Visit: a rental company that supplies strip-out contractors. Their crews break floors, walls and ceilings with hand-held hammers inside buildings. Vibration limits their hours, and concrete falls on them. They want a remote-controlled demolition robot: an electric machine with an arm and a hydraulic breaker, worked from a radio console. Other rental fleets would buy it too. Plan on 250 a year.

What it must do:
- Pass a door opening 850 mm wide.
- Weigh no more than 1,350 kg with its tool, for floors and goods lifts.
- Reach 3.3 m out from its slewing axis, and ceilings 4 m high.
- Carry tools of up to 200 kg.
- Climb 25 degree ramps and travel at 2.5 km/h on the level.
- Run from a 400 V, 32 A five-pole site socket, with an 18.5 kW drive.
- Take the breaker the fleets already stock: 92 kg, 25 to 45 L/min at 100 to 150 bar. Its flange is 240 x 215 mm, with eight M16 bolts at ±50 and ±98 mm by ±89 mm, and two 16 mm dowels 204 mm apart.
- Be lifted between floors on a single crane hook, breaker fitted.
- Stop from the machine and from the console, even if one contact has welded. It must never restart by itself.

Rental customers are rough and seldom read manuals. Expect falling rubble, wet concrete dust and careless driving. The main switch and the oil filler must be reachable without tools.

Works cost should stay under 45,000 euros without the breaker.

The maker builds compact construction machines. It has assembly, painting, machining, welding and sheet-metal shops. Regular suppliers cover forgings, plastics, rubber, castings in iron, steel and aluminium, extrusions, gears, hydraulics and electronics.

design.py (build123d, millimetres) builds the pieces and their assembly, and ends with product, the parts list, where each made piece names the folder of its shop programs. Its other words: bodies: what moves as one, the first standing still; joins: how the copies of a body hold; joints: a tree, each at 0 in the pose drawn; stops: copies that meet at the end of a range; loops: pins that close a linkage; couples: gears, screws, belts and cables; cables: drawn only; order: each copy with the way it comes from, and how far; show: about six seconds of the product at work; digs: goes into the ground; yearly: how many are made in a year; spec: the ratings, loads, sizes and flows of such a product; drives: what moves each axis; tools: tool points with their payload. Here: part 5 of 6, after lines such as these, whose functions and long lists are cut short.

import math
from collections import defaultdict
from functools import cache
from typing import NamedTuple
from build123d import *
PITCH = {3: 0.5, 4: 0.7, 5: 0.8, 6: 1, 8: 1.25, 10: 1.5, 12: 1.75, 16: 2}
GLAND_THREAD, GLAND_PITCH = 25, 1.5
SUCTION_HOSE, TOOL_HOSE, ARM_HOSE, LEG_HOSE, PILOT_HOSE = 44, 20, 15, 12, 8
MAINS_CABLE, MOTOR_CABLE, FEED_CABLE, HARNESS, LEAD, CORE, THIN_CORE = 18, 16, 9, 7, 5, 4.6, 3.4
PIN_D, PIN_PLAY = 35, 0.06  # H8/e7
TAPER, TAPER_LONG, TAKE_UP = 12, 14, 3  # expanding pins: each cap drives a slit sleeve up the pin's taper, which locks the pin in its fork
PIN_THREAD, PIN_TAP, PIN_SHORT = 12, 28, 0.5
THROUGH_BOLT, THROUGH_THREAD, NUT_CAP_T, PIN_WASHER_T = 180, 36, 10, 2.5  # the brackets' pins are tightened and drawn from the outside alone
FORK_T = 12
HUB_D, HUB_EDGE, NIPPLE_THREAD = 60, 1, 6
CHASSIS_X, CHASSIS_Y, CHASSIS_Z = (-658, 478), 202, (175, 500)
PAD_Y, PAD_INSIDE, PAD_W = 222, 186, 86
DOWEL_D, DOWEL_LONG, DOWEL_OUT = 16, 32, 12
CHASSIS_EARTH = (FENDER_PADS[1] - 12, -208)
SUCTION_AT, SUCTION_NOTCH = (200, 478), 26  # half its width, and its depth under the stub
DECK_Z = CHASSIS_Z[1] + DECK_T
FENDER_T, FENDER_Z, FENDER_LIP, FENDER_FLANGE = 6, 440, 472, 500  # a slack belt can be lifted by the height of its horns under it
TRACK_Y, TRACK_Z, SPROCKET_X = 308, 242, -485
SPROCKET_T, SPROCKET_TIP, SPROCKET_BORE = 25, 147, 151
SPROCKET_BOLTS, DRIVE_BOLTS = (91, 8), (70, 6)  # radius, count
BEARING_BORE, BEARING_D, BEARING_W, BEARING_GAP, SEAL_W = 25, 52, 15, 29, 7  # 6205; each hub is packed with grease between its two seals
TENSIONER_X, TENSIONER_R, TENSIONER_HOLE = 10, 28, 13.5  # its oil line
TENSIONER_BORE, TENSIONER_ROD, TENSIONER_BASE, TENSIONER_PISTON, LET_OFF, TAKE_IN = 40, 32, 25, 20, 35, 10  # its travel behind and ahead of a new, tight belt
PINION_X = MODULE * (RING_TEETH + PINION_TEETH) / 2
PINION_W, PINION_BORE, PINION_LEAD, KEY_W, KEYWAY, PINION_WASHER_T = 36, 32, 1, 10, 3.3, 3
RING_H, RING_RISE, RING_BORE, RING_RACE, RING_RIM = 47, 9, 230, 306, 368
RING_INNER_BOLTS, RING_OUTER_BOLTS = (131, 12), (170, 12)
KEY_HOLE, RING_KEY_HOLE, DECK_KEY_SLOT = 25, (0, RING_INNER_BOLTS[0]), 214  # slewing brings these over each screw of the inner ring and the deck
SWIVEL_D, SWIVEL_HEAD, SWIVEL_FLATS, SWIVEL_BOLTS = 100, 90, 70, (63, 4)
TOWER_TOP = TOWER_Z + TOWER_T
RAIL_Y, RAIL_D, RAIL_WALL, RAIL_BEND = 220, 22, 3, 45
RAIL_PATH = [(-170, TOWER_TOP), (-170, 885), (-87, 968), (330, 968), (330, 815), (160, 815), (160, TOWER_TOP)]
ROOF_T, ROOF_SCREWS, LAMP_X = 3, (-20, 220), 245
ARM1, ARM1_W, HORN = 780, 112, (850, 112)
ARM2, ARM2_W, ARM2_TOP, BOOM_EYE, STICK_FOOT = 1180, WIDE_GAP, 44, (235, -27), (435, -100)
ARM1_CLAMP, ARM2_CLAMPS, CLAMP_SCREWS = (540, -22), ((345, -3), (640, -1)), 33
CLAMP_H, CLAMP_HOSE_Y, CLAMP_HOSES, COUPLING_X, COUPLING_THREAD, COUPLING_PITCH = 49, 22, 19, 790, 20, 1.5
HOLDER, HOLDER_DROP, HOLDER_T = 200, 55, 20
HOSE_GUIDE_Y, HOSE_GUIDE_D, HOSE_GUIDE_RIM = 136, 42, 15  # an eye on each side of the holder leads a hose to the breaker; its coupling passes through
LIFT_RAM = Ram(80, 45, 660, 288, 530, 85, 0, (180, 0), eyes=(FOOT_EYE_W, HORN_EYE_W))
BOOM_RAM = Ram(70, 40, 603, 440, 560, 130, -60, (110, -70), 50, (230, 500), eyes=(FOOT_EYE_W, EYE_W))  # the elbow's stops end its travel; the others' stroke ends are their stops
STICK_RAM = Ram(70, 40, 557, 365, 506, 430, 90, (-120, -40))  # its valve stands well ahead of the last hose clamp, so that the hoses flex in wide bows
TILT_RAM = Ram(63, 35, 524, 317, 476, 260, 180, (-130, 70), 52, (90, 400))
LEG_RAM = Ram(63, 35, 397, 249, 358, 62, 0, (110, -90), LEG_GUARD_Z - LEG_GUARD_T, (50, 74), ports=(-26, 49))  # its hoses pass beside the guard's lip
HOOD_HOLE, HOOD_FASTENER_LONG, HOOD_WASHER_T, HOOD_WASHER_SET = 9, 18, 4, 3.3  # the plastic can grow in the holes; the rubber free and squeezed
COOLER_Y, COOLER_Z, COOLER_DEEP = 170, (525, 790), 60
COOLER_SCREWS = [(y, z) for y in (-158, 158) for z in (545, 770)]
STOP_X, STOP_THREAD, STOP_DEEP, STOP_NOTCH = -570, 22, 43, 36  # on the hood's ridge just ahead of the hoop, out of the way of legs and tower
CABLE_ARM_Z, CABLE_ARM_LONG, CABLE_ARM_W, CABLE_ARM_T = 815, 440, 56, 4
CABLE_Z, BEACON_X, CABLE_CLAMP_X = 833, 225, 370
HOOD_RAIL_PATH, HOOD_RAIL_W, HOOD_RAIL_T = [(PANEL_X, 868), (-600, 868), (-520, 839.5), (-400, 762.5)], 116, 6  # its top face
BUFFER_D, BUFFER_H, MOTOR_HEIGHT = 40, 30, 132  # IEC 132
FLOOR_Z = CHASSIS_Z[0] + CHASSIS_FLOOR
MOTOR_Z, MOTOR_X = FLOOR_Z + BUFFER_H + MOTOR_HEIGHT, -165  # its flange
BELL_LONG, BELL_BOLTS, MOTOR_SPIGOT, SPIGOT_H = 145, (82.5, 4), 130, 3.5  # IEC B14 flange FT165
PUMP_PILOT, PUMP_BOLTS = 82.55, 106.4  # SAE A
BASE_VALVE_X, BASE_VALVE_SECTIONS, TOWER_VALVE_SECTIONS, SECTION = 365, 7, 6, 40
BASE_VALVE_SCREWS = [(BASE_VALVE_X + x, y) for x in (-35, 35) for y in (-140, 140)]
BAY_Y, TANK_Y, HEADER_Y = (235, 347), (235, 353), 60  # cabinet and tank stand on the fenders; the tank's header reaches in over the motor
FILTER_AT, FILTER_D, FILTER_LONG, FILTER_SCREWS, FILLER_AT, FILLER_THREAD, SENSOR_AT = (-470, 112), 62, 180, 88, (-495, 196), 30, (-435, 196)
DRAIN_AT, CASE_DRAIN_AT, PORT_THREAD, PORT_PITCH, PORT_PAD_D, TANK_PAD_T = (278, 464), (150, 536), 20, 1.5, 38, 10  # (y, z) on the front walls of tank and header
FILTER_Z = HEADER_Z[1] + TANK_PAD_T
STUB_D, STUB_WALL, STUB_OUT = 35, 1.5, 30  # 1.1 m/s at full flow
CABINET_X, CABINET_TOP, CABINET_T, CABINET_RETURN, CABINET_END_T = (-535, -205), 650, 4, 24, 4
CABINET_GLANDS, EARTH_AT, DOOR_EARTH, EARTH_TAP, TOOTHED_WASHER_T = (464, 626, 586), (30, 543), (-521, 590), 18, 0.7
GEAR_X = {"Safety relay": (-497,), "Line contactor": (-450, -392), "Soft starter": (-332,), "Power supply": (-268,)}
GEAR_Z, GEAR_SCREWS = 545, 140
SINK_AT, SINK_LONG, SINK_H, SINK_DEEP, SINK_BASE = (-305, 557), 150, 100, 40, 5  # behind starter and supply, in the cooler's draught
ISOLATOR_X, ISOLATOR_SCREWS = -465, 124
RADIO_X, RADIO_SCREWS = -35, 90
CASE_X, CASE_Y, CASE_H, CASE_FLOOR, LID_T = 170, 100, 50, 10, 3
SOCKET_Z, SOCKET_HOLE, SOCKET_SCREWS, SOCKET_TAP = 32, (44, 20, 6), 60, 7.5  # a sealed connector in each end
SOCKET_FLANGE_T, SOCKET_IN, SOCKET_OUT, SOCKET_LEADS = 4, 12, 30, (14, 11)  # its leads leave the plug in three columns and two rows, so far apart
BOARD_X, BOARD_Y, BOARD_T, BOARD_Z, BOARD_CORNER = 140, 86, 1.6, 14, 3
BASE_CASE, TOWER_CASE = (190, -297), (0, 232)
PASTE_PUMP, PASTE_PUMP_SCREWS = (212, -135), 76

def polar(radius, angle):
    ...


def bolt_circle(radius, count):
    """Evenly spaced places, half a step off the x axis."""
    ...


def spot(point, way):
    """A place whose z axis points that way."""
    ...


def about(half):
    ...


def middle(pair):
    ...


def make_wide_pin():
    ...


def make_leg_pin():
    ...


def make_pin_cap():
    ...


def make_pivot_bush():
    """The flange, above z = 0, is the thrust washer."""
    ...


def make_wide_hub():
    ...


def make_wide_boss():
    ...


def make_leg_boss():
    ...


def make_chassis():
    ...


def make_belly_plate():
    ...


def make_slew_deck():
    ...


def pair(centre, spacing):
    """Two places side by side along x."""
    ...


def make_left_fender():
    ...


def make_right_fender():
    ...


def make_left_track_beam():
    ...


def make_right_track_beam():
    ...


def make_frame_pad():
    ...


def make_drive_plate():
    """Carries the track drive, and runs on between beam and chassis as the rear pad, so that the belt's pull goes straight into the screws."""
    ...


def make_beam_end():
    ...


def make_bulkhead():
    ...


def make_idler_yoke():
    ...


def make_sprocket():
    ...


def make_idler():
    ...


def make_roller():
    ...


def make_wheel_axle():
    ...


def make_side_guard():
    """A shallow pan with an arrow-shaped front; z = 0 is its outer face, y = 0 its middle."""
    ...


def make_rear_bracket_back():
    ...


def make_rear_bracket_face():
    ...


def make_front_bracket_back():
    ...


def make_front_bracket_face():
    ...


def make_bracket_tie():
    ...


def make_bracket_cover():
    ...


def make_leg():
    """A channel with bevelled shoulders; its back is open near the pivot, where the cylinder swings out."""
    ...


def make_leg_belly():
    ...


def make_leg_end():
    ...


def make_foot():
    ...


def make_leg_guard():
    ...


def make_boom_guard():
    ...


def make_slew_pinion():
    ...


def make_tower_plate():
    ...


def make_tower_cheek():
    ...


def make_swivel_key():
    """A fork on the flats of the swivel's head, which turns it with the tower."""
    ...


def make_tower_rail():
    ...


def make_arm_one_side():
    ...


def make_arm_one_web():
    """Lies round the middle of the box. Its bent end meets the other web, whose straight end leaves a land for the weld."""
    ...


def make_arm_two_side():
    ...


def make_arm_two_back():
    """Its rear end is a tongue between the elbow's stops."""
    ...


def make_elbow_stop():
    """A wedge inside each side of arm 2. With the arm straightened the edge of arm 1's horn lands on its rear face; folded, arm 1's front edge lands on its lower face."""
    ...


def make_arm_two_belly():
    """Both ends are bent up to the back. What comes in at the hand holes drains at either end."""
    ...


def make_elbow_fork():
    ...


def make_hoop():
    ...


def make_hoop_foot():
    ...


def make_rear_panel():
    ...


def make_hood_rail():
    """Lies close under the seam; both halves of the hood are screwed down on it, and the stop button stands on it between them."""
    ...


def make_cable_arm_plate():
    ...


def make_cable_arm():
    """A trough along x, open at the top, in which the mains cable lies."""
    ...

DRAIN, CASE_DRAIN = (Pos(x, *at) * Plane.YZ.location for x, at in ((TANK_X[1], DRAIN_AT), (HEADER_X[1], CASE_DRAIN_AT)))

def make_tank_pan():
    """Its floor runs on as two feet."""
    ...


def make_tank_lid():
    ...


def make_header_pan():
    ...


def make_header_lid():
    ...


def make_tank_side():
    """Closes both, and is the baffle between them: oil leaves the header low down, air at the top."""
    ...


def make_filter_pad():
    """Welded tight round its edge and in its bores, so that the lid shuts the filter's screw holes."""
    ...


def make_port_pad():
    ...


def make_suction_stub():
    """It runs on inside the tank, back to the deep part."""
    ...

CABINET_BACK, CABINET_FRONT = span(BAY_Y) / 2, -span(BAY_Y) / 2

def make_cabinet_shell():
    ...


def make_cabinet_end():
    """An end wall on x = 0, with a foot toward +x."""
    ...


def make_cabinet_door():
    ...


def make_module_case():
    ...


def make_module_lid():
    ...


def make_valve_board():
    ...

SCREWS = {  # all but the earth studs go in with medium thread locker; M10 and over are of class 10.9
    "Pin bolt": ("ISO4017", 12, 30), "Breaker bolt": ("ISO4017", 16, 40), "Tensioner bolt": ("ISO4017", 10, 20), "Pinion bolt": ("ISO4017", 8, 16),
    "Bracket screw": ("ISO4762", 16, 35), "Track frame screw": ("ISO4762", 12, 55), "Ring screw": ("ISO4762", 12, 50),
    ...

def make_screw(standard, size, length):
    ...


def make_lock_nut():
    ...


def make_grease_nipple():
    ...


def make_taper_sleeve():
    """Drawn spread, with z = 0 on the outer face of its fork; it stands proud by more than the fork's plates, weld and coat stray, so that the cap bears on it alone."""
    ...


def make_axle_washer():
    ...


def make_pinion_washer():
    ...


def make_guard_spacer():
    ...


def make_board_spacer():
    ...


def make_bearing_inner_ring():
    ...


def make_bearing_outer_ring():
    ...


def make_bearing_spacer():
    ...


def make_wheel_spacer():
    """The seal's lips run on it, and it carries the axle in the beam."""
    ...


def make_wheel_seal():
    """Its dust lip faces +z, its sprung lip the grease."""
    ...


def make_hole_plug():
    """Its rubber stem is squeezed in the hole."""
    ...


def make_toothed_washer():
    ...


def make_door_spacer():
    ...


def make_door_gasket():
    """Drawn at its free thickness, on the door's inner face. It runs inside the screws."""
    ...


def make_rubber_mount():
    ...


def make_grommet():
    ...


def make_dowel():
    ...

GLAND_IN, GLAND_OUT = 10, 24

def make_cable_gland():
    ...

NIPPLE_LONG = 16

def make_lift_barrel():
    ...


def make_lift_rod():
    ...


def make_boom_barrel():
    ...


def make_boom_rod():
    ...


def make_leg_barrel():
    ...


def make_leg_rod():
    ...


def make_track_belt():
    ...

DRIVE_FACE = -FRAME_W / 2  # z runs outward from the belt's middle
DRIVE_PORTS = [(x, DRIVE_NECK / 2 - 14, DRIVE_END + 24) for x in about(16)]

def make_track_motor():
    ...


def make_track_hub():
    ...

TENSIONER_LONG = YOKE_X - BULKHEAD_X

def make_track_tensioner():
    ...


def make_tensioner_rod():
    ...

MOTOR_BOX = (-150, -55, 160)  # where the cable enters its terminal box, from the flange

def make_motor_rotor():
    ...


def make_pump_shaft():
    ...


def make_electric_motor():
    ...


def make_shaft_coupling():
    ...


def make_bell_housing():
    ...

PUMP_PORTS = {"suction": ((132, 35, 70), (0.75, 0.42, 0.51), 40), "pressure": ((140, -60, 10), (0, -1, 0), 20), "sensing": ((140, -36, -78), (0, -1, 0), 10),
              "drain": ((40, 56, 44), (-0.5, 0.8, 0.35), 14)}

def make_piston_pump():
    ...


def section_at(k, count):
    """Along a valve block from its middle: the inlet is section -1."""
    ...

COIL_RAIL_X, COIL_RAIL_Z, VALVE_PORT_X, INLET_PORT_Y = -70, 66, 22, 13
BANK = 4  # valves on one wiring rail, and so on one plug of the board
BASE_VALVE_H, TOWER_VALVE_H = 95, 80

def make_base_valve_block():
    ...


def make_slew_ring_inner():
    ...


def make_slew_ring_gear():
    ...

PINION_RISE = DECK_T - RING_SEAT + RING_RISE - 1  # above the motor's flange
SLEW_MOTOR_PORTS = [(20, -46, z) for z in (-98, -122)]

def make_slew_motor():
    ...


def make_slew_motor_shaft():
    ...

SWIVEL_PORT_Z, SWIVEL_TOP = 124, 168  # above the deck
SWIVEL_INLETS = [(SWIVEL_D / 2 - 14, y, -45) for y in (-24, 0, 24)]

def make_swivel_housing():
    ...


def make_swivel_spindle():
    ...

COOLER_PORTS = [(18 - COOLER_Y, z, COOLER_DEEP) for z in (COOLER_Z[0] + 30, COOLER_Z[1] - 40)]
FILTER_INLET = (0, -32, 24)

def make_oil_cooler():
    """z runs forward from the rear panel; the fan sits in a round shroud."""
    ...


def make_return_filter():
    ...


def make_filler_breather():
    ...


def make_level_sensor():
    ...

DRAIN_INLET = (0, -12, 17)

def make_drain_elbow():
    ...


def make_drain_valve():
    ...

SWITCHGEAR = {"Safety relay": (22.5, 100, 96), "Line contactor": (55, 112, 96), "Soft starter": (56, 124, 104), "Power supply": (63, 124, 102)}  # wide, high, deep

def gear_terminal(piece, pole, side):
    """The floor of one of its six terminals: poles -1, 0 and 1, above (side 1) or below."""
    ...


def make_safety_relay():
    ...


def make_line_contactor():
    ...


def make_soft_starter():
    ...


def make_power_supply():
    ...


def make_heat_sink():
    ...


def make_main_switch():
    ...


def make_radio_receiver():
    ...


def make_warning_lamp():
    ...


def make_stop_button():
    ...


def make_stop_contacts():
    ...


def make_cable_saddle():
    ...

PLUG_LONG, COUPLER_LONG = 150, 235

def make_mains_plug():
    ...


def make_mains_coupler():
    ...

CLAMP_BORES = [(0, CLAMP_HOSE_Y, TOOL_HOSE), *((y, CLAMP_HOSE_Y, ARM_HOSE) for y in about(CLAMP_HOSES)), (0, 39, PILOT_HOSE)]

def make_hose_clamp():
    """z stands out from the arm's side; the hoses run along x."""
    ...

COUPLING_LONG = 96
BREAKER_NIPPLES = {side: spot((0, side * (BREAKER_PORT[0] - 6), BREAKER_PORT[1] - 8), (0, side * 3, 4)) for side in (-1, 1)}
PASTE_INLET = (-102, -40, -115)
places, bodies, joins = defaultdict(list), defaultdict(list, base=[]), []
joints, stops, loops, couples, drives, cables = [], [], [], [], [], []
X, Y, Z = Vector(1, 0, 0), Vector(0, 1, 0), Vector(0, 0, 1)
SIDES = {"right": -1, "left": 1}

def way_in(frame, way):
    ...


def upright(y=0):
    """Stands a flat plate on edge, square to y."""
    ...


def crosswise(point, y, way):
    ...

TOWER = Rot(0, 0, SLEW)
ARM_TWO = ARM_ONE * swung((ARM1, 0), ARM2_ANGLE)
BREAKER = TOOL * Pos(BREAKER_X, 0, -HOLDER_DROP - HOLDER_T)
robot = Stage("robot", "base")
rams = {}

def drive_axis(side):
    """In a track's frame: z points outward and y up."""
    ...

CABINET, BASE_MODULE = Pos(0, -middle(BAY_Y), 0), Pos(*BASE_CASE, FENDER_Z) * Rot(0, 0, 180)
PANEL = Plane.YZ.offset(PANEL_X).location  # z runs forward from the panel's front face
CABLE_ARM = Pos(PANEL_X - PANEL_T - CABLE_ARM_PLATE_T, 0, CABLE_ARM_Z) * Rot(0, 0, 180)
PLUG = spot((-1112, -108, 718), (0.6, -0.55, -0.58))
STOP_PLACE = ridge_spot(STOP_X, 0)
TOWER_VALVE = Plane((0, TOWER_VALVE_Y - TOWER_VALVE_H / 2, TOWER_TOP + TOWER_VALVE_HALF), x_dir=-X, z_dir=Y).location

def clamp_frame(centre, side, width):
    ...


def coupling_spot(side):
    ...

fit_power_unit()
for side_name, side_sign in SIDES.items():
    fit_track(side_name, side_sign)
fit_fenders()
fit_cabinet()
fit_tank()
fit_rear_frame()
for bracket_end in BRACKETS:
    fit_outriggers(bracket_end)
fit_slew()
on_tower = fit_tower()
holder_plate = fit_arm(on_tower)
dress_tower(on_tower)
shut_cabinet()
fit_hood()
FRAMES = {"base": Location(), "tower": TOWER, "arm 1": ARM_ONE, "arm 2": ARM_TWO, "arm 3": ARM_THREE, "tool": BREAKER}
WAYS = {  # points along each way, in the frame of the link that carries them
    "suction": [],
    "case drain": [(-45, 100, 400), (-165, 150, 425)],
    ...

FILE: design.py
class Station(NamedTuple):
    """A point of a cable on one body; without a way, the cable takes the one between its neighbours."""

    body: str
    point: Vector
    way: Vector = None


def port(body, place, out=0):
    """A cable's end, a little way along the z axis of a place."""
    return Station(body, (place * Pos(0, 0, out)).position, Vector(way_in(place, Z)))


def on(body, *points):
    return [Station(body, (FRAMES[body] * Pos(point)).position) for point in points]


def via(name, body="base"):
    return on(body, *WAYS[name])


def through(body, place, start, end):
    """Straight along the z axis of a gland, clamp or hole."""
    return [port(body, place, at)._replace(way=Vector(way_in(place, (end - start) * Z))) for at in (start, end)]


def lay(diameter, *stations, finish="black rubber"):
    """A hose or wire between two ports."""
    points, ways = [s.point for s in stations], [s.way for s in stations]
    ways[-1] = -ways[-1]
    for k in range(1, len(points) - 1):
        if ways[k] is None:
            ways[k] = ((points[k] - points[k - 1]).normalized() + (points[k + 1] - points[k]).normalized()).normalized()
    cables.append({"d": diameter, "finish": finish, "through": [[s.body, [round(v, 2) for v in s.point], [round(v, 4) for v in way]] for s, way in zip(stations, ways)]})


def join_up(name, diameter, start, end, **look):
    lay(diameter, start, *via(name, start.body), end, **look)


VALVES = {"base": (Pos(BASE_VALVE_X, 0, FLOOR_Z), BASE_VALVE_SECTIONS, BASE_VALVE_H), "tower": (TOWER * TOWER_VALVE, TOWER_VALVE_SECTIONS, TOWER_VALVE_H)}


def valve_port(body, section, k, row=0):
    """Port A (k = 0) or B of a section; the inlet, section -1, has two rows."""
    frame, count, high = VALVES[body]
    return port(body, frame * Pos(about(VALVE_PORT_X)[k], section_at(section, count) + row * INLET_PORT_Y, high), NIPPLE_LONG)


def inlet_side(body, y):
    """A pilot port in the side of a valve block's inlet."""
    frame, count, high = VALVES[body]
    return port(body, frame * spot((-45, section_at(-1, count) + y, high - 20), -X))


def coil_rail(body, k):
    frame, count, _ = VALVES[body]
    return port(body, frame * Pos(COIL_RAIL_X, section_at(k * BANK, count), COIL_RAIL_Z), 10)


def lay_base_hoses():
    pump = {name: port("base", Pos(MOTOR_X + BELL_LONG, 0, MOTOR_Z) * spot(tip, way)) for name, (tip, way, _) in PUMP_PORTS.items()}
    swivel = [port("base", Pos(0, 0, DECK_Z) * spot(point, X)) for point in SWIVEL_INLETS]
    cooler = [port("base", PANEL * Pos(point), NIPPLE_LONG) for point in COOLER_PORTS]
    join_up("suction", SUCTION_HOSE, port("base", crosswise(SUCTION_AT, TANK_Y[0], -1), STUB_OUT), pump["suction"])
    join_up("case drain", LEG_HOSE, pump["drain"], port("base", CASE_DRAIN * Pos(0, 0, TANK_PAD_T) * spot(DRAIN_INLET, -Y), NIPPLE_LONG))
    join_up("pressure", TOOL_HOSE, pump["pressure"], valve_port("base", -1, 0, -1))
    join_up("pressure to swivel", TOOL_HOSE, valve_port("base", -1, 0, 1), swivel[0])
    join_up("return from swivel", TOOL_HOSE, swivel[2], valve_port("base", -1, 1, 1))
    join_up("return to cooler", TOOL_HOSE, valve_port("base", -1, 1, -1), cooler[0])
    join_up("return to filter", TOOL_HOSE, cooler[1], port("base", Pos(*FILTER_AT, FILTER_Z) * spot(FILTER_INLET, -Y), NIPPLE_LONG))
    join_up("sensing to pump", PILOT_HOSE, inlet_side("base", -15), pump["sensing"])
    join_up("sensing from swivel", PILOT_HOSE, swivel[1], inlet_side("base", 0))
    for k, letter in enumerate("AB"):
        join_up(f"slew {letter}", LEG_HOSE, valve_port("base", 3, k), port("base", Pos(PINION_X, 0, CHASSIS_Z[1]) * spot(SLEW_MOTOR_PORTS[1 - k], X), NIPPLE_LONG))
        for name, side in SIDES.items():
            motor = Pos(0, side * TRACK_Y, 0) * drive_axis(side) * spot(DRIVE_PORTS[k], Y)
            join_up(f"{name} track {letter}", ARM_HOSE, valve_port("base", 3 + 3 * side, k), port("base", motor))
            for end, section in (("rear", 3 + 2 * side), ("front", 3 + side)):
                leg = f"{end} {name} leg"
                join_up(f"{leg} {letter}", LEG_HOSE, valve_port("base", section, k), port(*rams[leg].port(k)))
    feeds = {"right": inlet_side("base", 15), "left": port("base", VALVES["base"][0] * spot((-45, section_at(6, BASE_VALVE_SECTIONS), BASE_VALVE_H - 20), -X))}
    for name, side in SIDES.items():
        wall = crosswise((TENSIONER_X, TRACK_Z), 0, side)
        lay(PILOT_HOSE, feeds[name], *via(f"{name} tensioner"), through("base", wall, PAD_INSIDE, TRACK_Y)[0], through("base", wall, TRACK_Y - TENSIONER_R, 0)[0])


def clamped(body, centre, side, bore):
    y, z, _ = CLAMP_BORES[bore]
    frame = FRAMES[body] * clamp_frame(centre, side, ARM1_W if body == "arm 1" else ARM2_W)
    return through(body, frame * spot((0, -side * y, z), X), -16, 16)


def up_the_arm(name, side, bore):
    """From the tower, in a loop that is long enough for arm 1 at full reach, through the three clamps on one side of the arm."""
    rise, out, _ = CLAMP_BORES[bore]
    y = side * (ARM2_W / 2 + out)
    elbow = on("arm 1", (ARM1 - 95, y + side * 20, 1.2 * rise - 12)) + on("arm 2", (55, y + side * 64, 1.35 * rise + 40), (215, y + side * 36, 1.15 * rise + 32))  # slack for the straightened arm
    return [*via(name, "tower"), *clamped("arm 1", ARM1_CLAMP, side, bore), *elbow, *(s for centre in ARM2_CLAMPS for s in clamped("arm 2", centre, side, bore))]


def hanging(name):
    """A free loop past the wrist to the breaker."""
    return [station for body in ("arm 2", "arm 3", "tool") for station in via(f"{name} at {body}", body)]


def lay_arm_hoses():
    head = TOWER * Pos(0, 0, DECK_Z + SWIVEL_PORT_Z)
    for k, name in enumerate(("pressure", "return")):
        join_up(f"tower {name}", TOOL_HOSE, port("tower", head * spot((-about(14)[k], -SWIVEL_FLATS / 2, 0), -Y)), valve_port("tower", -1, k, 1))
    join_up("tower sensing", PILOT_HOSE, port("tower", head * spot((0, -30, 26), -Y)), inlet_side("tower", 10))
    for k, letter in enumerate("AB"):
        join_up(f"lift {letter}", ARM_HOSE, valve_port("tower", 1, k), port(*rams["lift"].port(1 - k)))
        join_up(f"boom {letter}", ARM_HOSE, valve_port("tower", 2, k), port(*rams["boom"].port(k)))
        lay(ARM_HOSE, valve_port("tower", 5, k), *up_the_arm(f"stick {letter}", -1, 1 + k), *via(f"stick {letter} end", "arm 2"), port(*rams["stick"].port(k)))
        lay(ARM_HOSE, valve_port("tower", 3, k), *up_the_arm(f"tilt {letter}", 1, 1 + k), *via(f"tilt {letter} along", "arm 2"),
            *via(f"tilt {letter} end", "arm 3"), port(*rams["tilt"].port(1 - k)))
    for k, (name, side) in enumerate(SIDES.items()):
        coupling = ARM_TWO * coupling_spot(side)
        lay(TOOL_HOSE, valve_port("tower", 4, k), *up_the_arm(f"{name} tool", side, 0), port("arm 2", coupling * Rot(180, 0, 0), 16))
        lay(TOOL_HOSE, port("arm 2", coupling, COUPLING_LONG), *hanging(f"{name} loop"), *through("tool", BREAKER * Pos(0, side * HOSE_GUIDE_Y), HOLDER_T, 0),
            port("tool", BREAKER * BREAKER_NIPPLES[side], 30))
    paste = port("tower", TOWER * Pos(*PASTE_PUMP, TOWER_TOP) * spot((-26, 0, 36), -X))
    lay(PILOT_HOSE, paste, *up_the_arm("paste", -1, 3), *hanging("paste loop"), port("tool", BREAKER * spot(PASTE_INLET, -X), NIPPLE_LONG))


MODULES = {"base": BASE_MODULE, "tower": TOWER * Pos(*TOWER_CASE, TOWER_TOP)}
BOARD_PLUGS = {"J1": (-45, -35), "J2": (-32, 35), "J3": (31, 35), "J4": (47, -35), "J5": (21, -35), "J6": (-19, -35), "J8": (50, -1)}


def gland(way, level, offset=(0, 0)):
    """A place in one of the cabinet's glands, pointing out of it."""
    return CABINET * spot((CABINET_X[way > 0] + way * CABINET_END_T, offset[0], CABINET_GLANDS[level] + offset[1]), way * X)


def terminal(piece, k, pole, side):
    return port("base", CABINET * Pos(GEAR_X[piece][k], 0, GEAR_Z) * upright(CABINET_BACK - CABINET_T) * gear_terminal(piece, pole, side))


def coil_terminal(k):
    wide, high, _ = SWITCHGEAR["Line contactor"]
    return port("base", CABINET * spot((GEAR_X["Line contactor"][k] - 0.3 * wide, CABINET_BACK - CABINET_T - 25, GEAR_Z - high / 2), -Z))


def lug(end, way, inward=4):
    """On the earth stud of the cabinet's rear (-1) or front end."""
    return port("base", CABINET * spot((CABINET_X[end > 0] - end * inward, end * EARTH_AT[0], EARTH_AT[1]), way), 5)

def lay_mains():
    trough = CABLE_ARM * spot((0, 0, CABLE_Z - CABLE_ARM_Z), X)
    lay(MAINS_CABLE, port("base", PLUG * Rot(180, 0, 0)), *via("plug"), *through("base", trough, CABLE_CLAMP_X + 12, CABLE_CLAMP_X - 12), *via("mains"),
        through("base", gland(-1, 1), GLAND_OUT, 0)[0], port("base", gland(-1, 1), -GLAND_IN), finish="#e8962e rubber")
    floor = port("base", spot((-1330, -470, MAINS_CABLE / 2), X))
    lay(MAINS_CABLE, port("base", PLUG, COUPLER_LONG), *on("base", (-940, -280, 450), (-1010, -370, 220), (-1160, -440, 35)), floor)
    lay(MOTOR_CABLE, *through("base", gland(1, 0), -GLAND_IN, GLAND_OUT), *via("motor"), port("base", Pos(MOTOR_X, 0, MOTOR_Z) * spot(MOTOR_BOX, -Y), -12))
    switch = CABINET * Pos(ISOLATOR_X, 0, CABINET_TOP)
    for pole, colour in zip((-1, 0, 1), ("brown", "black", "grey")):
        look, phase, offset = {"finish": f"{colour} plastic"}, f"L{pole + 2}", polar(5, 90 - 90 * pole)
        join_up(f"{phase} in", CORE, port("base", gland(-1, 1, offset) * Rot(180, 0, 0), GLAND_IN), port("base", switch * spot((-12, 11 * pole, 0), -Z)), **look)
        join_up(f"{phase} switched", CORE, port("base", switch * spot((4, 11 * pole, 0), -Z)), terminal("Line contactor", 0, pole, 1), **look)
        join_up(f"{phase} link", CORE, terminal("Line contactor", 0, pole, -1), terminal("Line contactor", 1, pole, -1), **look)
        join_up(f"{phase} to starter", CORE, terminal("Line contactor", 1, pole, 1), terminal("Soft starter", 0, pole, 1), **look)
        join_up(f"{phase} out", CORE, terminal("Soft starter", 0, pole, -1), port("base", gland(1, 0, polar(5, 90 * pole - 90)) * Rot(180, 0, 0), GLAND_IN), **look)
    green = {"finish": "green plastic"}
    for way, level in ((-1, 1), (1, 0)):
        join_up(f"earth {level}", CORE, port("base", gland(way, level, (0, 5 * way)) * Rot(180, 0, 0), GLAND_IN), lug(way, -way * Z), **green)
    join_up("earth link", CORE, lug(-1, -Z), lug(1, -Y), **green)
    join_up("chassis earth", CORE, lug(1, -Z, -CABINET_END_T - 3.3), port("base", spot((*CHASSIS_EARTH, CHASSIS_Z[1] + 3.5), -X), 5), **green)
    join_up("door earth", THIN_CORE, lug(-1, X, 2), port("base", CABINET * spot((DOOR_EARTH[0], CABINET_FRONT + 1.5, DOOR_EARTH[1]), -Z), 5.8), **green)
    join_up("supply earth", THIN_CORE, terminal("Power supply", 0, 1, 1), lug(1, Z), **green)
    for pole in (-1, 0):
        join_up(f"supply feed {pole + 2}", THIN_CORE, port("base", switch * spot((15, 6 + 12 * pole, 0), -Z)), terminal("Power supply", 0, pole, 1), finish="black plastic")


def board_plug(body, plug, way, along):
    x, y = BOARD_PLUGS[plug]
    return port(body, MODULES[body] * spot((x + along, y, BOARD_Z + BOARD_T), (way * 0.4, -y / 35, 0.6)))


def cavities(body, way, column, row):
    """Where one lead's cores lie in the connector at an end of a case; z points out of it."""
    return MODULES[body] * spot((way * CASE_X / 2, column * SOCKET_LEADS[0], SOCKET_Z + row * SOCKET_LEADS[1] / 2), way * X)


def from_module(name, body, plug, way, place, along=0):
    """Lays the socket's pigtail from a plug of the valve board, and gives the start of the lead outside."""
    at = cavities(body, way, *place)
    join_up(f"{name} in case", LEAD if "coils" in name else THIN_CORE, board_plug(body, plug, way, along), port(body, at * Rot(180, 0, 0), SOCKET_IN))
    return [port(body, at, SOCKET_OUT), *via(name, body)]


def starter_terminal(k):
    """On the soft starter's control strip: its 24 V supply (0), and its run input with the ready contact (1)."""
    _, high, _ = SWITCHGEAR["Soft starter"]
    return port("base", CABINET * spot((GEAR_X["Soft starter"][0] + about(12)[k], CABINET_BACK - CABINET_T - 20, GEAR_Z + high / 2), Z))


def lay_signals():
    radio = [port("base", CABINET * spot((RADIO_X + x, y, FENDER_Z + 24), x * X)) for x, y in ((-36, 24), (36, 24))]
    feed, inlet = gland(1, 1, (-3.5, 0)), cavities("base", 1, 1, 1)
    lay(FEED_CABLE, port("base", inlet, SOCKET_OUT), *via("24 V"), through("base", feed, GLAND_OUT, 0)[0], port("base", feed, -GLAND_IN))
    sources = {"plus": ("red", terminal("Power supply", 0, 0, -1)), "minus": ("blue", terminal("Power supply", 0, 1, -1)), "enable": ("white", terminal("Safety relay", 0, 1, 1))}
    for k, (name, (colour, source)) in enumerate(sources.items()):
        look, core = {"finish": f"{colour} plastic"}, Pos(polar(2.4, 120 * k)) * Rot(180, 0, 0)
        join_up(f"{name} in cabinet", THIN_CORE, source, port("base", feed * core, GLAND_IN), **look)
        join_up(f"{name} in case", THIN_CORE, board_plug("base", "J1", 1, (-10, -5, 10)[k]), port("base", inlet * core, SOCKET_IN), **look)
    lay(HARNESS, *from_module("slip ring", "base", "J1", 1, (-1, 1), 2), port("base", spot((0, -SWIVEL_D / 2, DECK_Z - 72), -Y)))
    lay(LEAD, *from_module("radio", "base", "J6", 1, (-1, -1)), radio[1])
    lay(LEAD, radio[0], *via("radio relays"), *through("base", gland(1, 1, (5.5, 0)), GLAND_OUT, -GLAND_IN), *via("radio relays in cabinet"), terminal("Safety relay", 0, 0, 1))
    lay(FEED_CABLE, *from_module("starter", "base", "J8", 1, (1, -1)), through("base", gland(1, 2), GLAND_OUT, 0)[0], port("base", gland(1, 2), -GLAND_IN))
    for k, name in enumerate(("starter supply", "starter run and ready")):
        join_up(name, THIN_CORE, port("base", gland(1, 2, (about(1.8)[k], 0)) * Rot(180, 0, 0), GLAND_IN), starter_terminal(k))
    button = port("base", STOP_PLACE * spot((0, -19, 8 - HOOD_RAIL_T - STOP_DEEP), -Y))
    lay(FEED_CABLE, button, *via("stop"), through("base", gland(-1, 0), GLAND_OUT, 0)[0], port("base", gland(-1, 0), -GLAND_IN))
    join_up("stop in cabinet", LEAD, port("base", gland(-1, 0) * Rot(180, 0, 0), GLAND_IN), terminal("Safety relay", 0, -1, -1))
    for k in (0, 1):
        join_up(f"coil {k + 1}", LEAD, terminal("Safety relay", 0, 1 - k, -1), coil_terminal(k))
        lay(HARNESS, *from_module(f"base coils {k + 1}", "base", f"J{k + 2}", -1, (1 - k, 1)), coil_rail("base", k))
        lay(HARNESS, *from_module(f"tower coils {k + 1}", "tower", f"J{k + 2}", -1, (-1, 2 * k - 1)), coil_rail("tower", k))
    lay(LEAD, *from_module("level", "base", "J5", -1, (-1, 1), -4), port("base", Pos(*SENSOR_AT, FILTER_Z) * spot((7, 0, 11), X)))
    lay(LEAD, *from_module("filter", "base", "J5", 1, (0, 1), 4), port("base", Pos(*FILTER_AT, FILTER_Z) * spot((0, -14, 48), -Y)))
    lay(LEAD, *from_module("fan", "base", "J4", 1, (0, -1), 0), port("base", PANEL * Pos(0, middle(COOLER_Z), COOLER_DEEP + 48)))
    lay(LEAD, *from_module("warning lamp", "base", "J4", -1, (-1, -1), -6), port("base", CABLE_ARM * spot((BEACON_X + 2, 0, 0), (-0.8, -0.4, 1))))
    lay(HARNESS, *from_module("tower supply", "tower", "J1", 1, (-1, 1)), port("tower", TOWER * spot((0, 30, DECK_Z + SWIVEL_TOP - 16), Y)))
    lay(LEAD, *from_module("paste pump", "tower", "J3", 1, (0, 1), 10), port("tower", TOWER * Pos(*PASTE_PUMP, TOWER_TOP) * spot((0, 26, 36), Y)))
    for name, side in SIDES.items():  # the right lamp's lead crosses low through the cheeks' windows, where neither arm nor cylinders come
        lamp = TOWER * spot((LAMP_X, side * (RAIL_Y - 14), RAIL_PATH[4][1] + RAIL_D / 2 + 12), -side * Y)
        lay(LEAD, *from_module(f"{name} lamp", "tower", "J4", 1, (min(side, 0), -1), 3 * side - 3), port("tower", lamp))


lay_base_hoses()
lay_arm_hoses()
lay_mains()
lay_signals()


# ================================================================ the pieces
ORANGE, GRAPHITE, GREY, BLACK = "#d9531e paint", "#34373c paint", "#6d727a paint", "#222327 paint"
S355, S235 = "structural steel S355", "mild steel S235"
MADE = {
    ("ductile iron", GRAPHITE): ["Chassis", "Idler"],
    (S355, ORANGE): ["Arm one side", "Arm one web", "Arm two side", "Arm two back", "Arm two belly", "Elbow fork", "Wrist fork", "Coupling bracket", "Arm three side",
                     "Arm three back", "Arm three belly", "Rocker", "Link plate", "Elbow stop", "Slim hub", "Slim boss", "Wide hub", "Wide boss", "Side guard", "Hose wing", "Lifting pad"],
    (S355, GRAPHITE): ["Slew deck", "Left track beam", "Right track beam", "Frame pad", "Drive plate", "Bulkhead", "Rear bracket back", "Rear bracket face", "Front bracket back",
                       "Front bracket face", "Bracket tie", "Leg", "Leg belly", "Leg end", "Leg boss", "Foot", "Tower plate", "Tower cheek",
                       "Belly plate", "Beam end", "Hoop foot", "Rear panel", "Cable arm plate", "Hood rail", "Leg guard", "Tilt guard", "Leg doubler", "Frame stay", "Stay foot", "Idler yoke"],
    (S355, GREY): ["Holder ear", "Holder plate", "Boom guard"],
    (S235, GRAPHITE): ["Left fender", "Right fender", "Bracket cover", "Hoop", "Cable arm",
                       "Tank pan", "Tank side", "Tank lid", "Header pan", "Header lid", "Filter pad", "Port pad", "Suction stub", "Swivel key", "Left roof", "Right roof",
                       "Pickup stay", "Gear guard", "Slot cover"],
    (S235, GREY): ["Cabinet shell", "Cabinet end", "Cabinet door"],
    (S235, BLACK): ["Tower rail", "Left tower cover", "Right tower cover", "Tower band"],
    ("alloy steel 42CrMo4", "zinc steel"): ["Pin cap"],
    ("steel C45", "zinc steel"): ["Nut cap"],
    ("alloy steel 42CrMo4", "steel"): ["Wide pin", "Slim pin", "Leg pin", "Wheel axle", "Slew pinion", "Bracket pin"],
    ("steel C45", BLACK): ["Sprocket", "Roller"],
    ("phosphor bronze", "bronze"): ["Pivot bush"],
    ("ASA", "#d9531e plastic"): ["Left hood", "Right hood"],
    ("ASA", "#34373c plastic"): ["Nose cover"],
    ("aluminium 6061-T6", "aluminium"): ["Module case", "Module lid"],
    ("FR4", "green"): ["Valve board"],
}


def thread(size, start, way, length, male=False, pitch=None):
    return {"male": male, "d": size, "pitch": pitch or PITCH[size], "from": list(start), "to": list(Vector(start) + way * length)}


def unit(name, material, finish, grams, threads=()):
    return {"bought": name, "material": material, "finish": finish, "grams": grams} | ({"threads": list(threads)} if threads else {})


def cylinder_parts(kind, ram, barrel_grams, rod_grams, relief=280, rating=250):
    name = f"hydraulic cylinder {ram.bore}/{ram.rod} x {ram.stroke} with load-holding valve that relieves at {relief} bar, bronze-bushed eyes with grease nipples for {PIN_D} mm pins, {rating} bar"
    pads = [thread(8, (x, 0, ram.guard_z), -Z, 12) for x in ram.guard_screws]
    return {f"{kind} barrel": unit(name, "steel", GREY, barrel_grams, pads), f"{kind} rod": unit(name, "steel, hard chromed", "chrome", rod_grams)}


MOTOR = "three-phase motor IEC 132 B34, high output, 18.5 kW, 2900 rpm, 400 V, 32 A"
PUMP = "axial piston pump 18 cm3, load sensing, with torque limiter set at 58 N m, 250 bar, SAE A"
TRACK_DRIVE = "hydraulic track drive: orbital motor with planetary hub, counterbalance valve and parking brake, 500 N m at 200 bar"
TENSIONER = f"hydraulic track tensioner {TENSIONER_BORE}/{TENSIONER_ROD} x {LET_OFF + TAKE_IN} with 0.1 L accumulator, check valve and let-off valve"
SLEW_RING = "four-point ball slewing ring 230 x 392 x 56, module 4, 96 teeth, sealed"
SLEW_MOTOR = "orbital hydraulic motor 160 cm3 with spring-applied 450 N m disc brake, released by its own shuttle valve, holding and cross-port relief valves, SAE A, keyed 32 mm shaft"
SWIVEL = "hydraulic swivel, 3 ways, 250 bar, with 6-way slip ring 24 V 15 A"
HAMMER = "hydraulic breaker 92 kg, 25 to 45 L/min, 100 to 150 bar, with 50 mm moil point"
PLUG_PAIR = "mains plug and coupler IEC 60309 32 A 400 V, 5 poles"
LAMP, STOP = "LED work lamp 24 V 18 W, IP67, with saddle foot for 22 mm tube", "latching mushroom stop switch for a 22 mm hole, IP67, 2 NC, 24 V 3 A"
BOUGHT = {
    **{name: {"bought": f"{standard} M{size}x{length}"} for name, (standard, size, length) in SCREWS.items()},
    **cylinder_parts("Lift", LIFT_RAM, 12500, 8900),
    **cylinder_parts("Boom", BOOM_RAM, 9000, 6600),
    **cylinder_parts("Stick", STICK_RAM, 7800, 6100),
    **cylinder_parts("Tilt", TILT_RAM, 7600, 4500),
    **cylinder_parts("Leg", LEG_RAM, 6000, 3600, relief=350, rating=350),  # one foot can carry nearly the whole robot
    "Lock nut": {"bought": "ISO7040 M6"},
    "Pin washer": {"bought": f"ISO7089 M{PIN_THREAD}"},
    "Through bolt": unit(f"hexagon bolt DIN 931 M{PIN_THREAD} x {THROUGH_BOLT}, class 10.9", "steel", "zinc steel", 175,
                         [thread(PIN_THREAD, (0, 0, THROUGH_THREAD - THROUGH_BOLT), -Z, THROUGH_THREAD, True)]),
    "Lifting ring": unit("weld-on lifting point with folding ring, working load 1,500 kg in any direction, safety factor 4", S355, "red paint", 350),
    "Module connector": unit("flange socket with pigtails and its keyed, latching plug, 26 poles, 15 A, IP67, a seal for each core and a grip for each lead", "PBT-GF30", "black plastic", 60),
    "Vent plug": unit("pressure-equalising plug M25 x 1.5, IP68", "PA6", "black plastic", 10, [thread(GLAND_THREAD, (0, 0, 0), -Z, GLAND_IN, True, GLAND_PITCH)]),
    "Dowel": {"bought": f"ISO2338 {DOWEL_D}x{DOWEL_LONG}"},
    "Door spacer": unit("spacer sleeve 7 x 4.2 x 2", "brass", "brass", 0.4),
    "Door gasket": unit("self-adhesive EPDM foam tape 6 x 3", "foam", "black rubber", 3),
    "Grommet": unit("push-in grommet for a 40 mm hole", "rubber", "black rubber", 6),
    "Bearing inner ring": {"bought": "BEARING 6205"},
    "Bearing outer ring": {"bought": "BEARING 6205"},
    "Grease nipple": unit("cone-head lubricating nipple M6", "steel", "zinc steel", 3, [thread(NIPPLE_THREAD, (0, 0, 0), -Z, 5.5, True)]),
    "Taper sleeve": unit(f"slit taper sleeve {PIN_D} x {FORK_T + TAKE_UP}, {TAPER} degrees, for an expanding pin", "steel", "blackened steel", 28),
    "Axle washer": unit("shaft end washer 8.4 x 37 x 3", "steel", "zinc steel", 24),
    "Bearing spacer": unit(f"spacer sleeve 30 x 25.5 x {BEARING_GAP}", "steel", "steel", 45),
    "Wheel spacer": unit("hardened and ground inner ring IR 25 x 30 x 32", "bearing steel 100Cr6", "steel", 53),
    "Wheel seal": unit("rotary shaft seal 30 x 52 x 7, type AS, nbr", "rubber NBR", "black rubber", 20),
    "Hole plug": unit(f"rubber plug for a {KEY_HOLE} mm hole, nbr", "rubber NBR", "black rubber", 4),
    "Toothed washer": unit("serrated lock washer DIN 6798 A 6.4", "steel", "zinc steel", 0.3),
    "Hood washer": unit("rubber washer 6.4 x 20 x 4", "rubber EPDM", "black rubber", 1.4),
    "Hood pad": unit("self-adhesive rubber pad 7 x 20 x 4", "rubber EPDM", "black rubber", 1.4),
    "Hood fastener": unit("thumb screw M6 x 18 with folding D-ring", "stainless steel", "steel", 14, [thread(6, (0, 0, 0), -Z, HOOD_FASTENER_LONG, True)]),
    "Pinion washer": unit("shaft end washer 8.4 x 40 x 3", "steel", "zinc steel", 28),
    "Guard spacer": unit("spacer sleeve 18 x 9 x 9", "steel", "zinc steel", 13),
    "Board spacer": unit("spacer sleeve 6 x 3.2 x 4", "brass", "brass", 0.7),
    "Rubber mount": unit("rubber buffer mount 40 x 30 M8, two tapped holes", "rubber", "black rubber", 75, [thread(8, (0, 0, 0), Z, 13), thread(8, (0, 0, BUFFER_H), -Z, 13)]),
    "Cable gland": unit("cable gland M25 x 1.5, IP68", "brass", "nickel", 55, [thread(GLAND_THREAD, (0, 0, 0), -Z, GLAND_IN, True, GLAND_PITCH)]),  # with a two-hole seal where two leads pass
    "Track belt": unit("rubber track belt 155 x 72 x 34, steel cords and cores", "rubber", "black rubber", 24000),
    "Track motor": unit(TRACK_DRIVE, "cast iron", BLACK, 11000, [thread(10, (x, y, DRIVE_FACE), Z, 16) for x, y in bolt_circle(*DRIVE_BOLTS)]),
    "Track hub": unit(TRACK_DRIVE, "cast iron", BLACK, 9000, [thread(10, (x, y, -SPROCKET_T / 2), -Z, 13) for x, y in bolt_circle(*SPROCKET_BOLTS)]),
    "Track tensioner": unit(TENSIONER, "steel", BLACK, 2100, [thread(10, (0, 0, 0), Z, 20)]),
    "Tensioner rod": unit(TENSIONER, "steel, hard chromed", "chrome", 800, [thread(10, (0, 0, TENSIONER_LONG), -Z, 20)]),
    "Electric motor": unit(MOTOR, "aluminium", GREY, 60000, [thread(10, (0, y, z), -X, 16) for y, z in bolt_circle(*BELL_BOLTS)]),
    "Motor rotor": unit(MOTOR, "steel", "steel", 22000),
    "Shaft coupling": unit("jaw coupling size 28, 160 N m, keyed bores 38 and 19.05 with set screws", "steel", "steel", 1700),
    "Bell housing": unit("bell housing IEC 132 B14 to SAE A", "aluminium", "aluminium", 2600, [thread(10, (0, y, BELL_LONG), -Z, 16) for y in about(PUMP_BOLTS / 2)]),
    "Piston pump": unit(PUMP, "cast iron", BLACK, 11200),
    "Pump shaft": unit(PUMP, "steel", "steel", 1800),
    "Base valve block": unit("proportional valve block, 7 sections with dump valve and pressure sensor, 60 L/min, twin solenoids 24 V, 30 ohm, 0.6 A at full stroke", "cast iron", "steel", 22000,
                             [thread(8, (x - BASE_VALVE_X, y, 0), Z, 16) for x, y in BASE_VALVE_SCREWS]),
    "Tower valve block": unit("proportional valve block, 6 sections with pressure sensor, 60 L/min, twin solenoids 24 V, 30 ohm, 0.6 A at full stroke", "cast iron", "steel", 19000),
    "Slew ring inner": unit(SLEW_RING, "steel", "steel", 11500),
    "Slew ring gear": unit(SLEW_RING, "steel", "steel", 13000, [thread(12, (x, y, RING_RISE + RING_H), -Z, 28) for x, y in bolt_circle(*RING_OUTER_BOLTS)]),
    "Slew motor": unit(SLEW_MOTOR, "cast iron", BLACK, 9000),
    "Slew motor shaft": unit(SLEW_MOTOR, "steel", "steel", 1200, [thread(8, (0, 0, PINION_RISE + PINION_W - 0.5), -Z, 19)]),
    "Swivel housing": unit(SWIVEL, "cast iron", BLACK, 4300),
    "Swivel spindle": unit(SWIVEL, "steel", "steel", 6500),
    "Oil cooler": unit("oil cooler 6 kW with fan 24 V 60 W", "aluminium", BLACK, 9000, [thread(8, (y, z, 0), Z, 14) for y, z in COOLER_SCREWS]),
    "Return filter": unit("tank-top return filter 60 L/min, 10 micron, with flange seal and clogging switch", "aluminium", "aluminium", 1100),
    "Filler breather": unit("pressurising filler breather cap M30 x 1.5, opens at 0.35 bar, with seal, splash trap and dipstick", "PA6", "black plastic", 70, [thread(FILLER_THREAD, (0, 0, 0), -Z, 12, True, PORT_PITCH)]),
    "Level sensor": unit("oil level and temperature sensor M20 x 1.5 with seal, 24 V, two 4 to 20 mA outputs", "brass", "brass", 140, [thread(PORT_THREAD, (0, 0, 0), -Z, 12, True, PORT_PITCH)]),
    "Drain elbow": unit("adjustable hose elbow M20 x 1.5 with seal", "steel", "zinc steel", 110, [thread(PORT_THREAD, (0, 0, 0), -Z, 10, True, PORT_PITCH)]),
    "Drain valve": unit("oil drain valve M20 x 1.5 with seal and cap", "brass", "brass", 110, [thread(PORT_THREAD, (0, 0, 0), -Z, 10, True, PORT_PITCH)]),
    "Heat sink": unit(f"extruded heat sink {SINK_LONG} x {SINK_H} x {SINK_DEEP}, 0.5 K/W in moving air", "aluminium", "black", 420),
    "Safety relay": unit("two-channel safety relay with monitored start and feedback loop, 3 NO 6 A, 24 V 2 W", "PA6", "yellow plastic", 190),
    "Line contactor": unit("contactor 3-pole 38 A with mirror contact, coil 24 V 5 W", "PA6", "grey plastic", 900),
    "Soft starter": unit("soft starter 18.5 kW 400 V with bypass, overload relay and phase-sequence lock-out; control supply 24 V 4 W, run input, ready contact", "PA6", "grey plastic", 1300),
    "Power supply": unit("power supply 400 V to 24 V 12 A 288 W, cooled through its base, fused and current-limited", "aluminium", "aluminium", 1300),
    "Main switch": unit("reversing main switch 1-0-2, 3-pole 40 A, enclosed, with 32 A motor fuses and a sealed base", "PA6", "red plastic", 520),
    "Radio receiver": unit("safety radio receiver 2.4 GHz, CAN, two stop relays and a start relay, 24 V 3 W", "PA6", "black plastic", 450),
    "Paste pump": unit("chisel paste pump 24 V 12 W with 400 g cartridge", "aluminium", "aluminium", 1800),
    "Work lamp": unit(LAMP, "aluminium", BLACK, 480, [thread(6, (0, 0, 0), Z, 18)]),
    "Lamp lens": unit(LAMP, "PC", "white plastic", 25),
    "Warning lamp": unit("LED warning lamp 24 V 6 W, amber, with brass inserts", "PC", "#ffb030 plastic", 160, [thread(5, (x, y, 0), Z, 7.5) for x, y in pair((0, 0), 70)]),
    "Stop button": unit(STOP, "PA6", "red plastic", 28, [thread(STOP_THREAD, (0, 0, -0.5), -Z, 14.5, True, 1.5)]),
    "Stop contacts": unit(STOP, "PA6", "grey plastic", 32, [thread(STOP_THREAD, (0, 0, -HOOD_RAIL_T), -Z, 11, pitch=1.5)]),
    "Cable saddle": unit(f"cable clamp for {MAINS_CABLE} mm cable", "PA6", "black plastic", 20),
    "Mains plug": unit(PLUG_PAIR, "PA6", "#e8b23a plastic", 300),
    "Mains coupler": unit(PLUG_PAIR, "PA6", "red plastic", 330),
    "Hose clamp": unit("four-way hose clamp 20, 15, 15 and 8 mm", "PP", "black plastic", 80),
    "Tool coupling": unit("flat-face coupling pair ISO 16028 size 12.5, bulkhead M20 x 1.5", "steel", "zinc steel", 480,
                          [thread(COUPLING_THREAD, (0, 0, 0), -Z, 16, True, COUPLING_PITCH)]),
    "Breaker body": unit(HAMMER, "alloy steel", "#e8c21c paint", 82000),
    "Breaker nose": unit(HAMMER, "alloy steel", "steel", 1600),
    "Chisel": unit(HAMMER, "alloy steel", "blackened steel", 8000),
}
PIECES = {name: {"folder": name.lower().replace(" ", "_"), "material": material, "finish": finish} for (material, finish), names in MADE.items() for name in names} | BOUGHT
SHAPE_OF = {"Leg hub": ("Wide hub", GRAPHITE), "Bracket boss": ("Wide boss", GRAPHITE), "Horn boss": ("Leg boss", ORANGE)}  # the same pieces, in weldments of the other colour
PIECES |= {name: PIECES[shape] | {"finish": finish} for name, (shape, finish) in SHAPE_OF.items()}


def copies(name, shape):
    return [place * shape for place in places[name]]


if __name__ == "__main__":
    assembly = Compound(children=[
        *copies("Chassis", make_chassis()),  # Chassis
        *copies("Rubber mount", make_rubber_mount()),  # Rubber mount
        *copies("Base valve block", make_base_valve_block()),  # Base valve block
        *copies("Mounting screw", make_screw(*SCREWS["Mounting screw"])),  # Mounting screw
        *copies("Electric motor", make_electric_motor()),  # Electric motor
        *copies("Motor rotor", make_motor_rotor()),  # Motor rotor
        *copies("Shaft coupling", make_shaft_coupling()),  # Shaft coupling
        *copies("Bell housing", make_bell_housing()),  # Bell housing
        *copies("Flange screw", make_screw(*SCREWS["Flange screw"])),  # Flange screw
        *copies("Piston pump", make_piston_pump()),  # Piston pump
        *copies("Pump shaft", make_pump_shaft()),  # Pump shaft
        *copies("Right track beam", make_right_track_beam()),  # Right track beam
        *copies("Bulkhead", make_bulkhead()),  # Bulkhead
        *copies("Beam end", make_beam_end()),  # Beam end
        *copies("Drive plate", make_drive_plate()),  # Drive plate
        *copies("Frame pad", make_frame_pad()),  # Frame pad
        *copies("Track motor", make_track_motor()),  # Track motor
        *copies("Track hub", make_track_hub()),  # Track hub
        *copies("Drive screw", make_screw(*SCREWS["Drive screw"])),  # Drive screw
        *copies("Sprocket", make_sprocket()),  # Sprocket
        *copies("Sprocket screw", make_screw(*SCREWS["Sprocket screw"])),  # Sprocket screw
        *copies("Track frame screw", make_screw(*SCREWS["Track frame screw"])),  # Track frame screw
        *copies("Idler yoke", make_idler_yoke()),  # Idler yoke
        *copies("Track tensioner", make_track_tensioner()),  # Track tensioner
        *copies("Tensioner rod", make_tensioner_rod()),  # Tensioner rod
        *copies("Tensioner bolt", make_screw(*SCREWS["Tensioner bolt"])),  # Tensioner bolt
        *copies("Idler", make_idler()),  # Idler
        *copies("Bearing outer ring", make_bearing_outer_ring()),  # Bearing outer ring
        *copies("Bearing inner ring", make_bearing_inner_ring()),  # Bearing inner ring
        *copies("Bearing spacer", make_bearing_spacer()),  # Bearing spacer
        *copies("Wheel seal", make_wheel_seal()),  # Wheel seal
        *copies("Wheel axle", make_wheel_axle()),  # Wheel axle
        *copies("Wheel spacer", make_wheel_spacer()),  # Wheel spacer
        *copies("Roller", make_roller()),  # Roller
        *copies("Axle washer", make_axle_washer()),  # Axle washer
        *copies("Axle screw", make_screw(*SCREWS["Axle screw"])),  # Axle screw
        *copies("Track belt", make_track_belt()),  # Track belt
        *copies("Guard spacer", make_guard_spacer()),  # Guard spacer
        *copies("Side guard", make_side_guard()),  # Side guard
        *copies("Side guard screw", make_screw(*SCREWS["Side guard screw"])),  # Side guard screw
        *copies("Left track beam", make_left_track_beam()),  # Left track beam
        *copies("Right fender", make_right_fender()),  # Right fender
        *copies("Fender screw", make_screw(*SCREWS["Fender screw"])),  # Fender screw
        *copies("Left fender", make_left_fender()),  # Left fender
        *copies("Cabinet shell", make_cabinet_shell()),  # Cabinet shell
        *copies("Cabinet end", make_cabinet_end()),  # Cabinet end
        *copies("Cable gland", make_cable_gland()),  # Cable gland
        *copies("Toothed washer", make_toothed_washer()),  # Toothed washer
        *copies("Earth screw", make_screw(*SCREWS["Earth screw"])),  # Earth screw
        *copies("Lock nut", make_lock_nut()),  # Lock nut
        *copies("Safety relay", make_safety_relay()),  # Safety relay
        *copies("Line contactor", make_line_contactor()),  # Line contactor
        *copies("Gear screw", make_screw(*SCREWS["Gear screw"])),  # Gear screw
        *copies("Soft starter", make_soft_starter()),  # Soft starter
        *copies("Power supply", make_power_supply()),  # Power supply
        *copies("Main switch", make_main_switch()),  # Main switch
        *copies("Heat sink", make_heat_sink()),  # Heat sink
        *copies("Door spacer", make_door_spacer()),  # Door spacer
        *copies("Cabinet door", make_cabinet_door()),  # Cabinet door
        *copies("Door gasket", make_door_gasket()),  # Door gasket
        *copies("Door screw", make_screw(*SCREWS["Door screw"])),  # Door screw
        *copies("Foot screw", make_screw(*SCREWS["Foot screw"])),  # Foot screw
        *copies("Radio receiver", make_radio_receiver()),  # Radio receiver
        *copies("Small cover screw", make_screw(*SCREWS["Small cover screw"])),  # Small cover screw
        *copies("Module case", make_module_case()),  # Module case
        *copies("Board spacer", make_board_spacer()),  # Board spacer
        *copies("Valve board", make_valve_board()),  # Valve board
        *copies("Board screw", make_screw(*SCREWS["Board screw"])),  # Board screw
        *copies("Module lid", make_module_lid()),  # Module lid
        *copies("Case screw", make_screw(*SCREWS["Case screw"])),  # Case screw
        *copies("Tank pan", make_tank_pan()),  # Tank pan
        *copies("Tank lid", make_tank_lid()),  # Tank lid
        *copies("Header pan", make_header_pan()),  # Header pan
        *copies("Header lid", make_header_lid()),  # Header lid
        *copies("Filter pad", make_filter_pad()),  # Filter pad
        *copies("Port pad", make_port_pad()),  # Port pad
        *copies("Tank side", make_tank_side()),  # Tank side
        *copies("Suction stub", make_suction_stub()),  # Suction stub
        *copies("Return filter", make_return_filter()),  # Return filter
        *copies("Flange cap screw", make_screw(*SCREWS["Flange cap screw"])),  # Flange cap screw
        *copies("Filler breather", make_filler_breather()),  # Filler breather
        *copies("Level sensor", make_level_sensor()),  # Level sensor
        *copies("Drain elbow", make_drain_elbow()),  # Drain elbow
        *copies("Drain valve", make_drain_valve()),  # Drain valve
        *copies("Hoop", make_hoop()),  # Hoop
        *copies("Hoop foot", make_hoop_foot()),  # Hoop foot
        *copies("Rear panel", make_rear_panel()),  # Rear panel
        *copies("Hood rail", make_hood_rail()),  # Hood rail
        *copies("Oil cooler", make_oil_cooler()),  # Oil cooler
        *copies("Cooler screw", make_screw(*SCREWS["Cooler screw"])),  # Cooler screw
        *copies("Stop button", make_stop_button()),  # Stop button
        *copies("Stop contacts", make_stop_contacts()),  # Stop contacts
        *copies("Cable arm", make_cable_arm()),  # Cable arm
        *copies("Cable arm plate", make_cable_arm_plate()),  # Cable arm plate
        *copies("Warning lamp", make_warning_lamp()),  # Warning lamp
        *copies("Cable saddle", make_cable_saddle()),  # Cable saddle
        *copies("Saddle screw", make_screw(*SCREWS["Saddle screw"])),  # Saddle screw
        *copies("Cover screw", make_screw(*SCREWS["Cover screw"])),  # Cover screw
        *copies("Grommet", make_grommet()),  # Grommet
        *copies("Hoop screw", make_screw(*SCREWS["Hoop screw"])),  # Hoop screw
        *copies("Mains plug", make_mains_plug()),  # Mains plug
        *copies("Mains coupler", make_mains_coupler()),  # Mains coupler
        *copies("Rear bracket back", make_rear_bracket_back()),  # Rear bracket back
        *copies("Bracket tie", make_bracket_tie()),  # Bracket tie
        *copies("Rear bracket face", make_rear_bracket_face()),  # Rear bracket face
        *copies("Bracket boss", make_wide_boss()),  # Bracket boss
        *copies("Leg", make_leg()),  # Leg
        *copies("Leg hub", make_wide_hub()),  # Leg hub
        *copies("Leg boss", make_leg_boss()),  # Leg boss
        *copies("Leg belly", make_leg_belly()),  # Leg belly
        *copies("Leg end", make_leg_end()),  # Leg end
        *copies("Foot", make_foot()),  # Foot
        *copies("Pivot bush", make_pivot_bush()),  # Pivot bush
        *copies("Grease nipple", make_grease_nipple()),  # Grease nipple
        *copies("Leg barrel", make_leg_barrel()),  # Leg barrel
        *copies("Leg rod", make_leg_rod()),  # Leg rod
        *copies("Leg pin", make_leg_pin()),  # Leg pin
        *copies("Taper sleeve", make_taper_sleeve()),  # Taper sleeve
        *copies("Pin cap", make_pin_cap()),  # Pin cap
        *copies("Pin bolt", make_screw(*SCREWS["Pin bolt"])),  # Pin bolt
        *copies("Wide pin", make_wide_pin()),  # Wide pin
        *copies("Leg guard", make_leg_guard()),  # Leg guard
        *copies("Guard screw", make_screw(*SCREWS["Guard screw"])),  # Guard screw

        *copies("Dowel", make_dowel()),  # Dowel
        *copies("Bracket screw", make_screw(*SCREWS["Bracket screw"])),  # Bracket screw
        *copies("Bracket cover", make_bracket_cover()),  # Bracket cover
        *copies("Front bracket back", make_front_bracket_back()),  # Front bracket back
        *copies("Front bracket face", make_front_bracket_face()),  # Front bracket face
        *copies("Slew deck", make_slew_deck()),  # Slew deck
        *copies("Slew motor", make_slew_motor()),  # Slew motor
        *copies("Slew motor shaft", make_slew_motor_shaft()),  # Slew motor shaft
        *copies("Slew motor screw", make_screw(*SCREWS["Slew motor screw"])),  # Slew motor screw
        *copies("Slew pinion", make_slew_pinion()),  # Slew pinion
        *copies("Pinion washer", make_pinion_washer()),  # Pinion washer
        *copies("Pinion bolt", make_screw(*SCREWS["Pinion bolt"])),  # Pinion bolt
        *copies("Swivel housing", make_swivel_housing()),  # Swivel housing
        *copies("Swivel spindle", make_swivel_spindle()),  # Swivel spindle
        *copies("Slew ring inner", make_slew_ring_inner()),  # Slew ring inner
        *copies("Slew ring gear", make_slew_ring_gear()),  # Slew ring gear
        *copies("Ring screw", make_screw(*SCREWS["Ring screw"])),  # Ring screw
        *copies("Deck screw", make_screw(*SCREWS["Deck screw"])),  # Deck screw
        *copies("Belly plate", make_belly_plate()),  # Belly plate
        *copies("Tower plate", make_tower_plate()),  # Tower plate
        *copies("Tower cheek", make_tower_cheek()),  # Tower cheek
        *copies("Tower rail", make_tower_rail()),  # Tower rail
        *copies("Swivel key", make_swivel_key()),  # Swivel key
        *copies("Hole plug", make_hole_plug()),  # Hole plug
        *copies("Arm one side", make_arm_one_side()),  # Arm one side
        *copies("Arm one web", make_arm_one_web()),  # Arm one web
        *copies("Wide hub", make_wide_hub()),  # Wide hub
        *copies("Horn boss", make_leg_boss()),  # Horn boss
        *copies("Wide boss", make_wide_boss()),  # Wide boss
        *copies("Hose clamp", make_hose_clamp()),  # Hose clamp
        *copies("Clamp screw", make_screw(*SCREWS["Clamp screw"])),  # Clamp screw
        *copies("Lift barrel", make_lift_barrel()),  # Lift barrel
        *copies("Lift rod", make_lift_rod()),  # Lift rod
        *copies("Boom barrel", make_boom_barrel()),  # Boom barrel
        *copies("Boom rod", make_boom_rod()),  # Boom rod
        *copies("Boom guard", make_boom_guard()),  # Boom guard
        *copies("Arm two side", make_arm_two_side()),  # Arm two side
        *copies("Arm two back", make_arm_two_back()),  # Arm two back
        *copies("Arm two belly", make_arm_two_belly()),  # Arm two belly
        *copies("Elbow stop", make_elbow_stop()),  # Elbow stop
        *copies("Elbow fork", make_elbow_fork()),  # Elbow fork
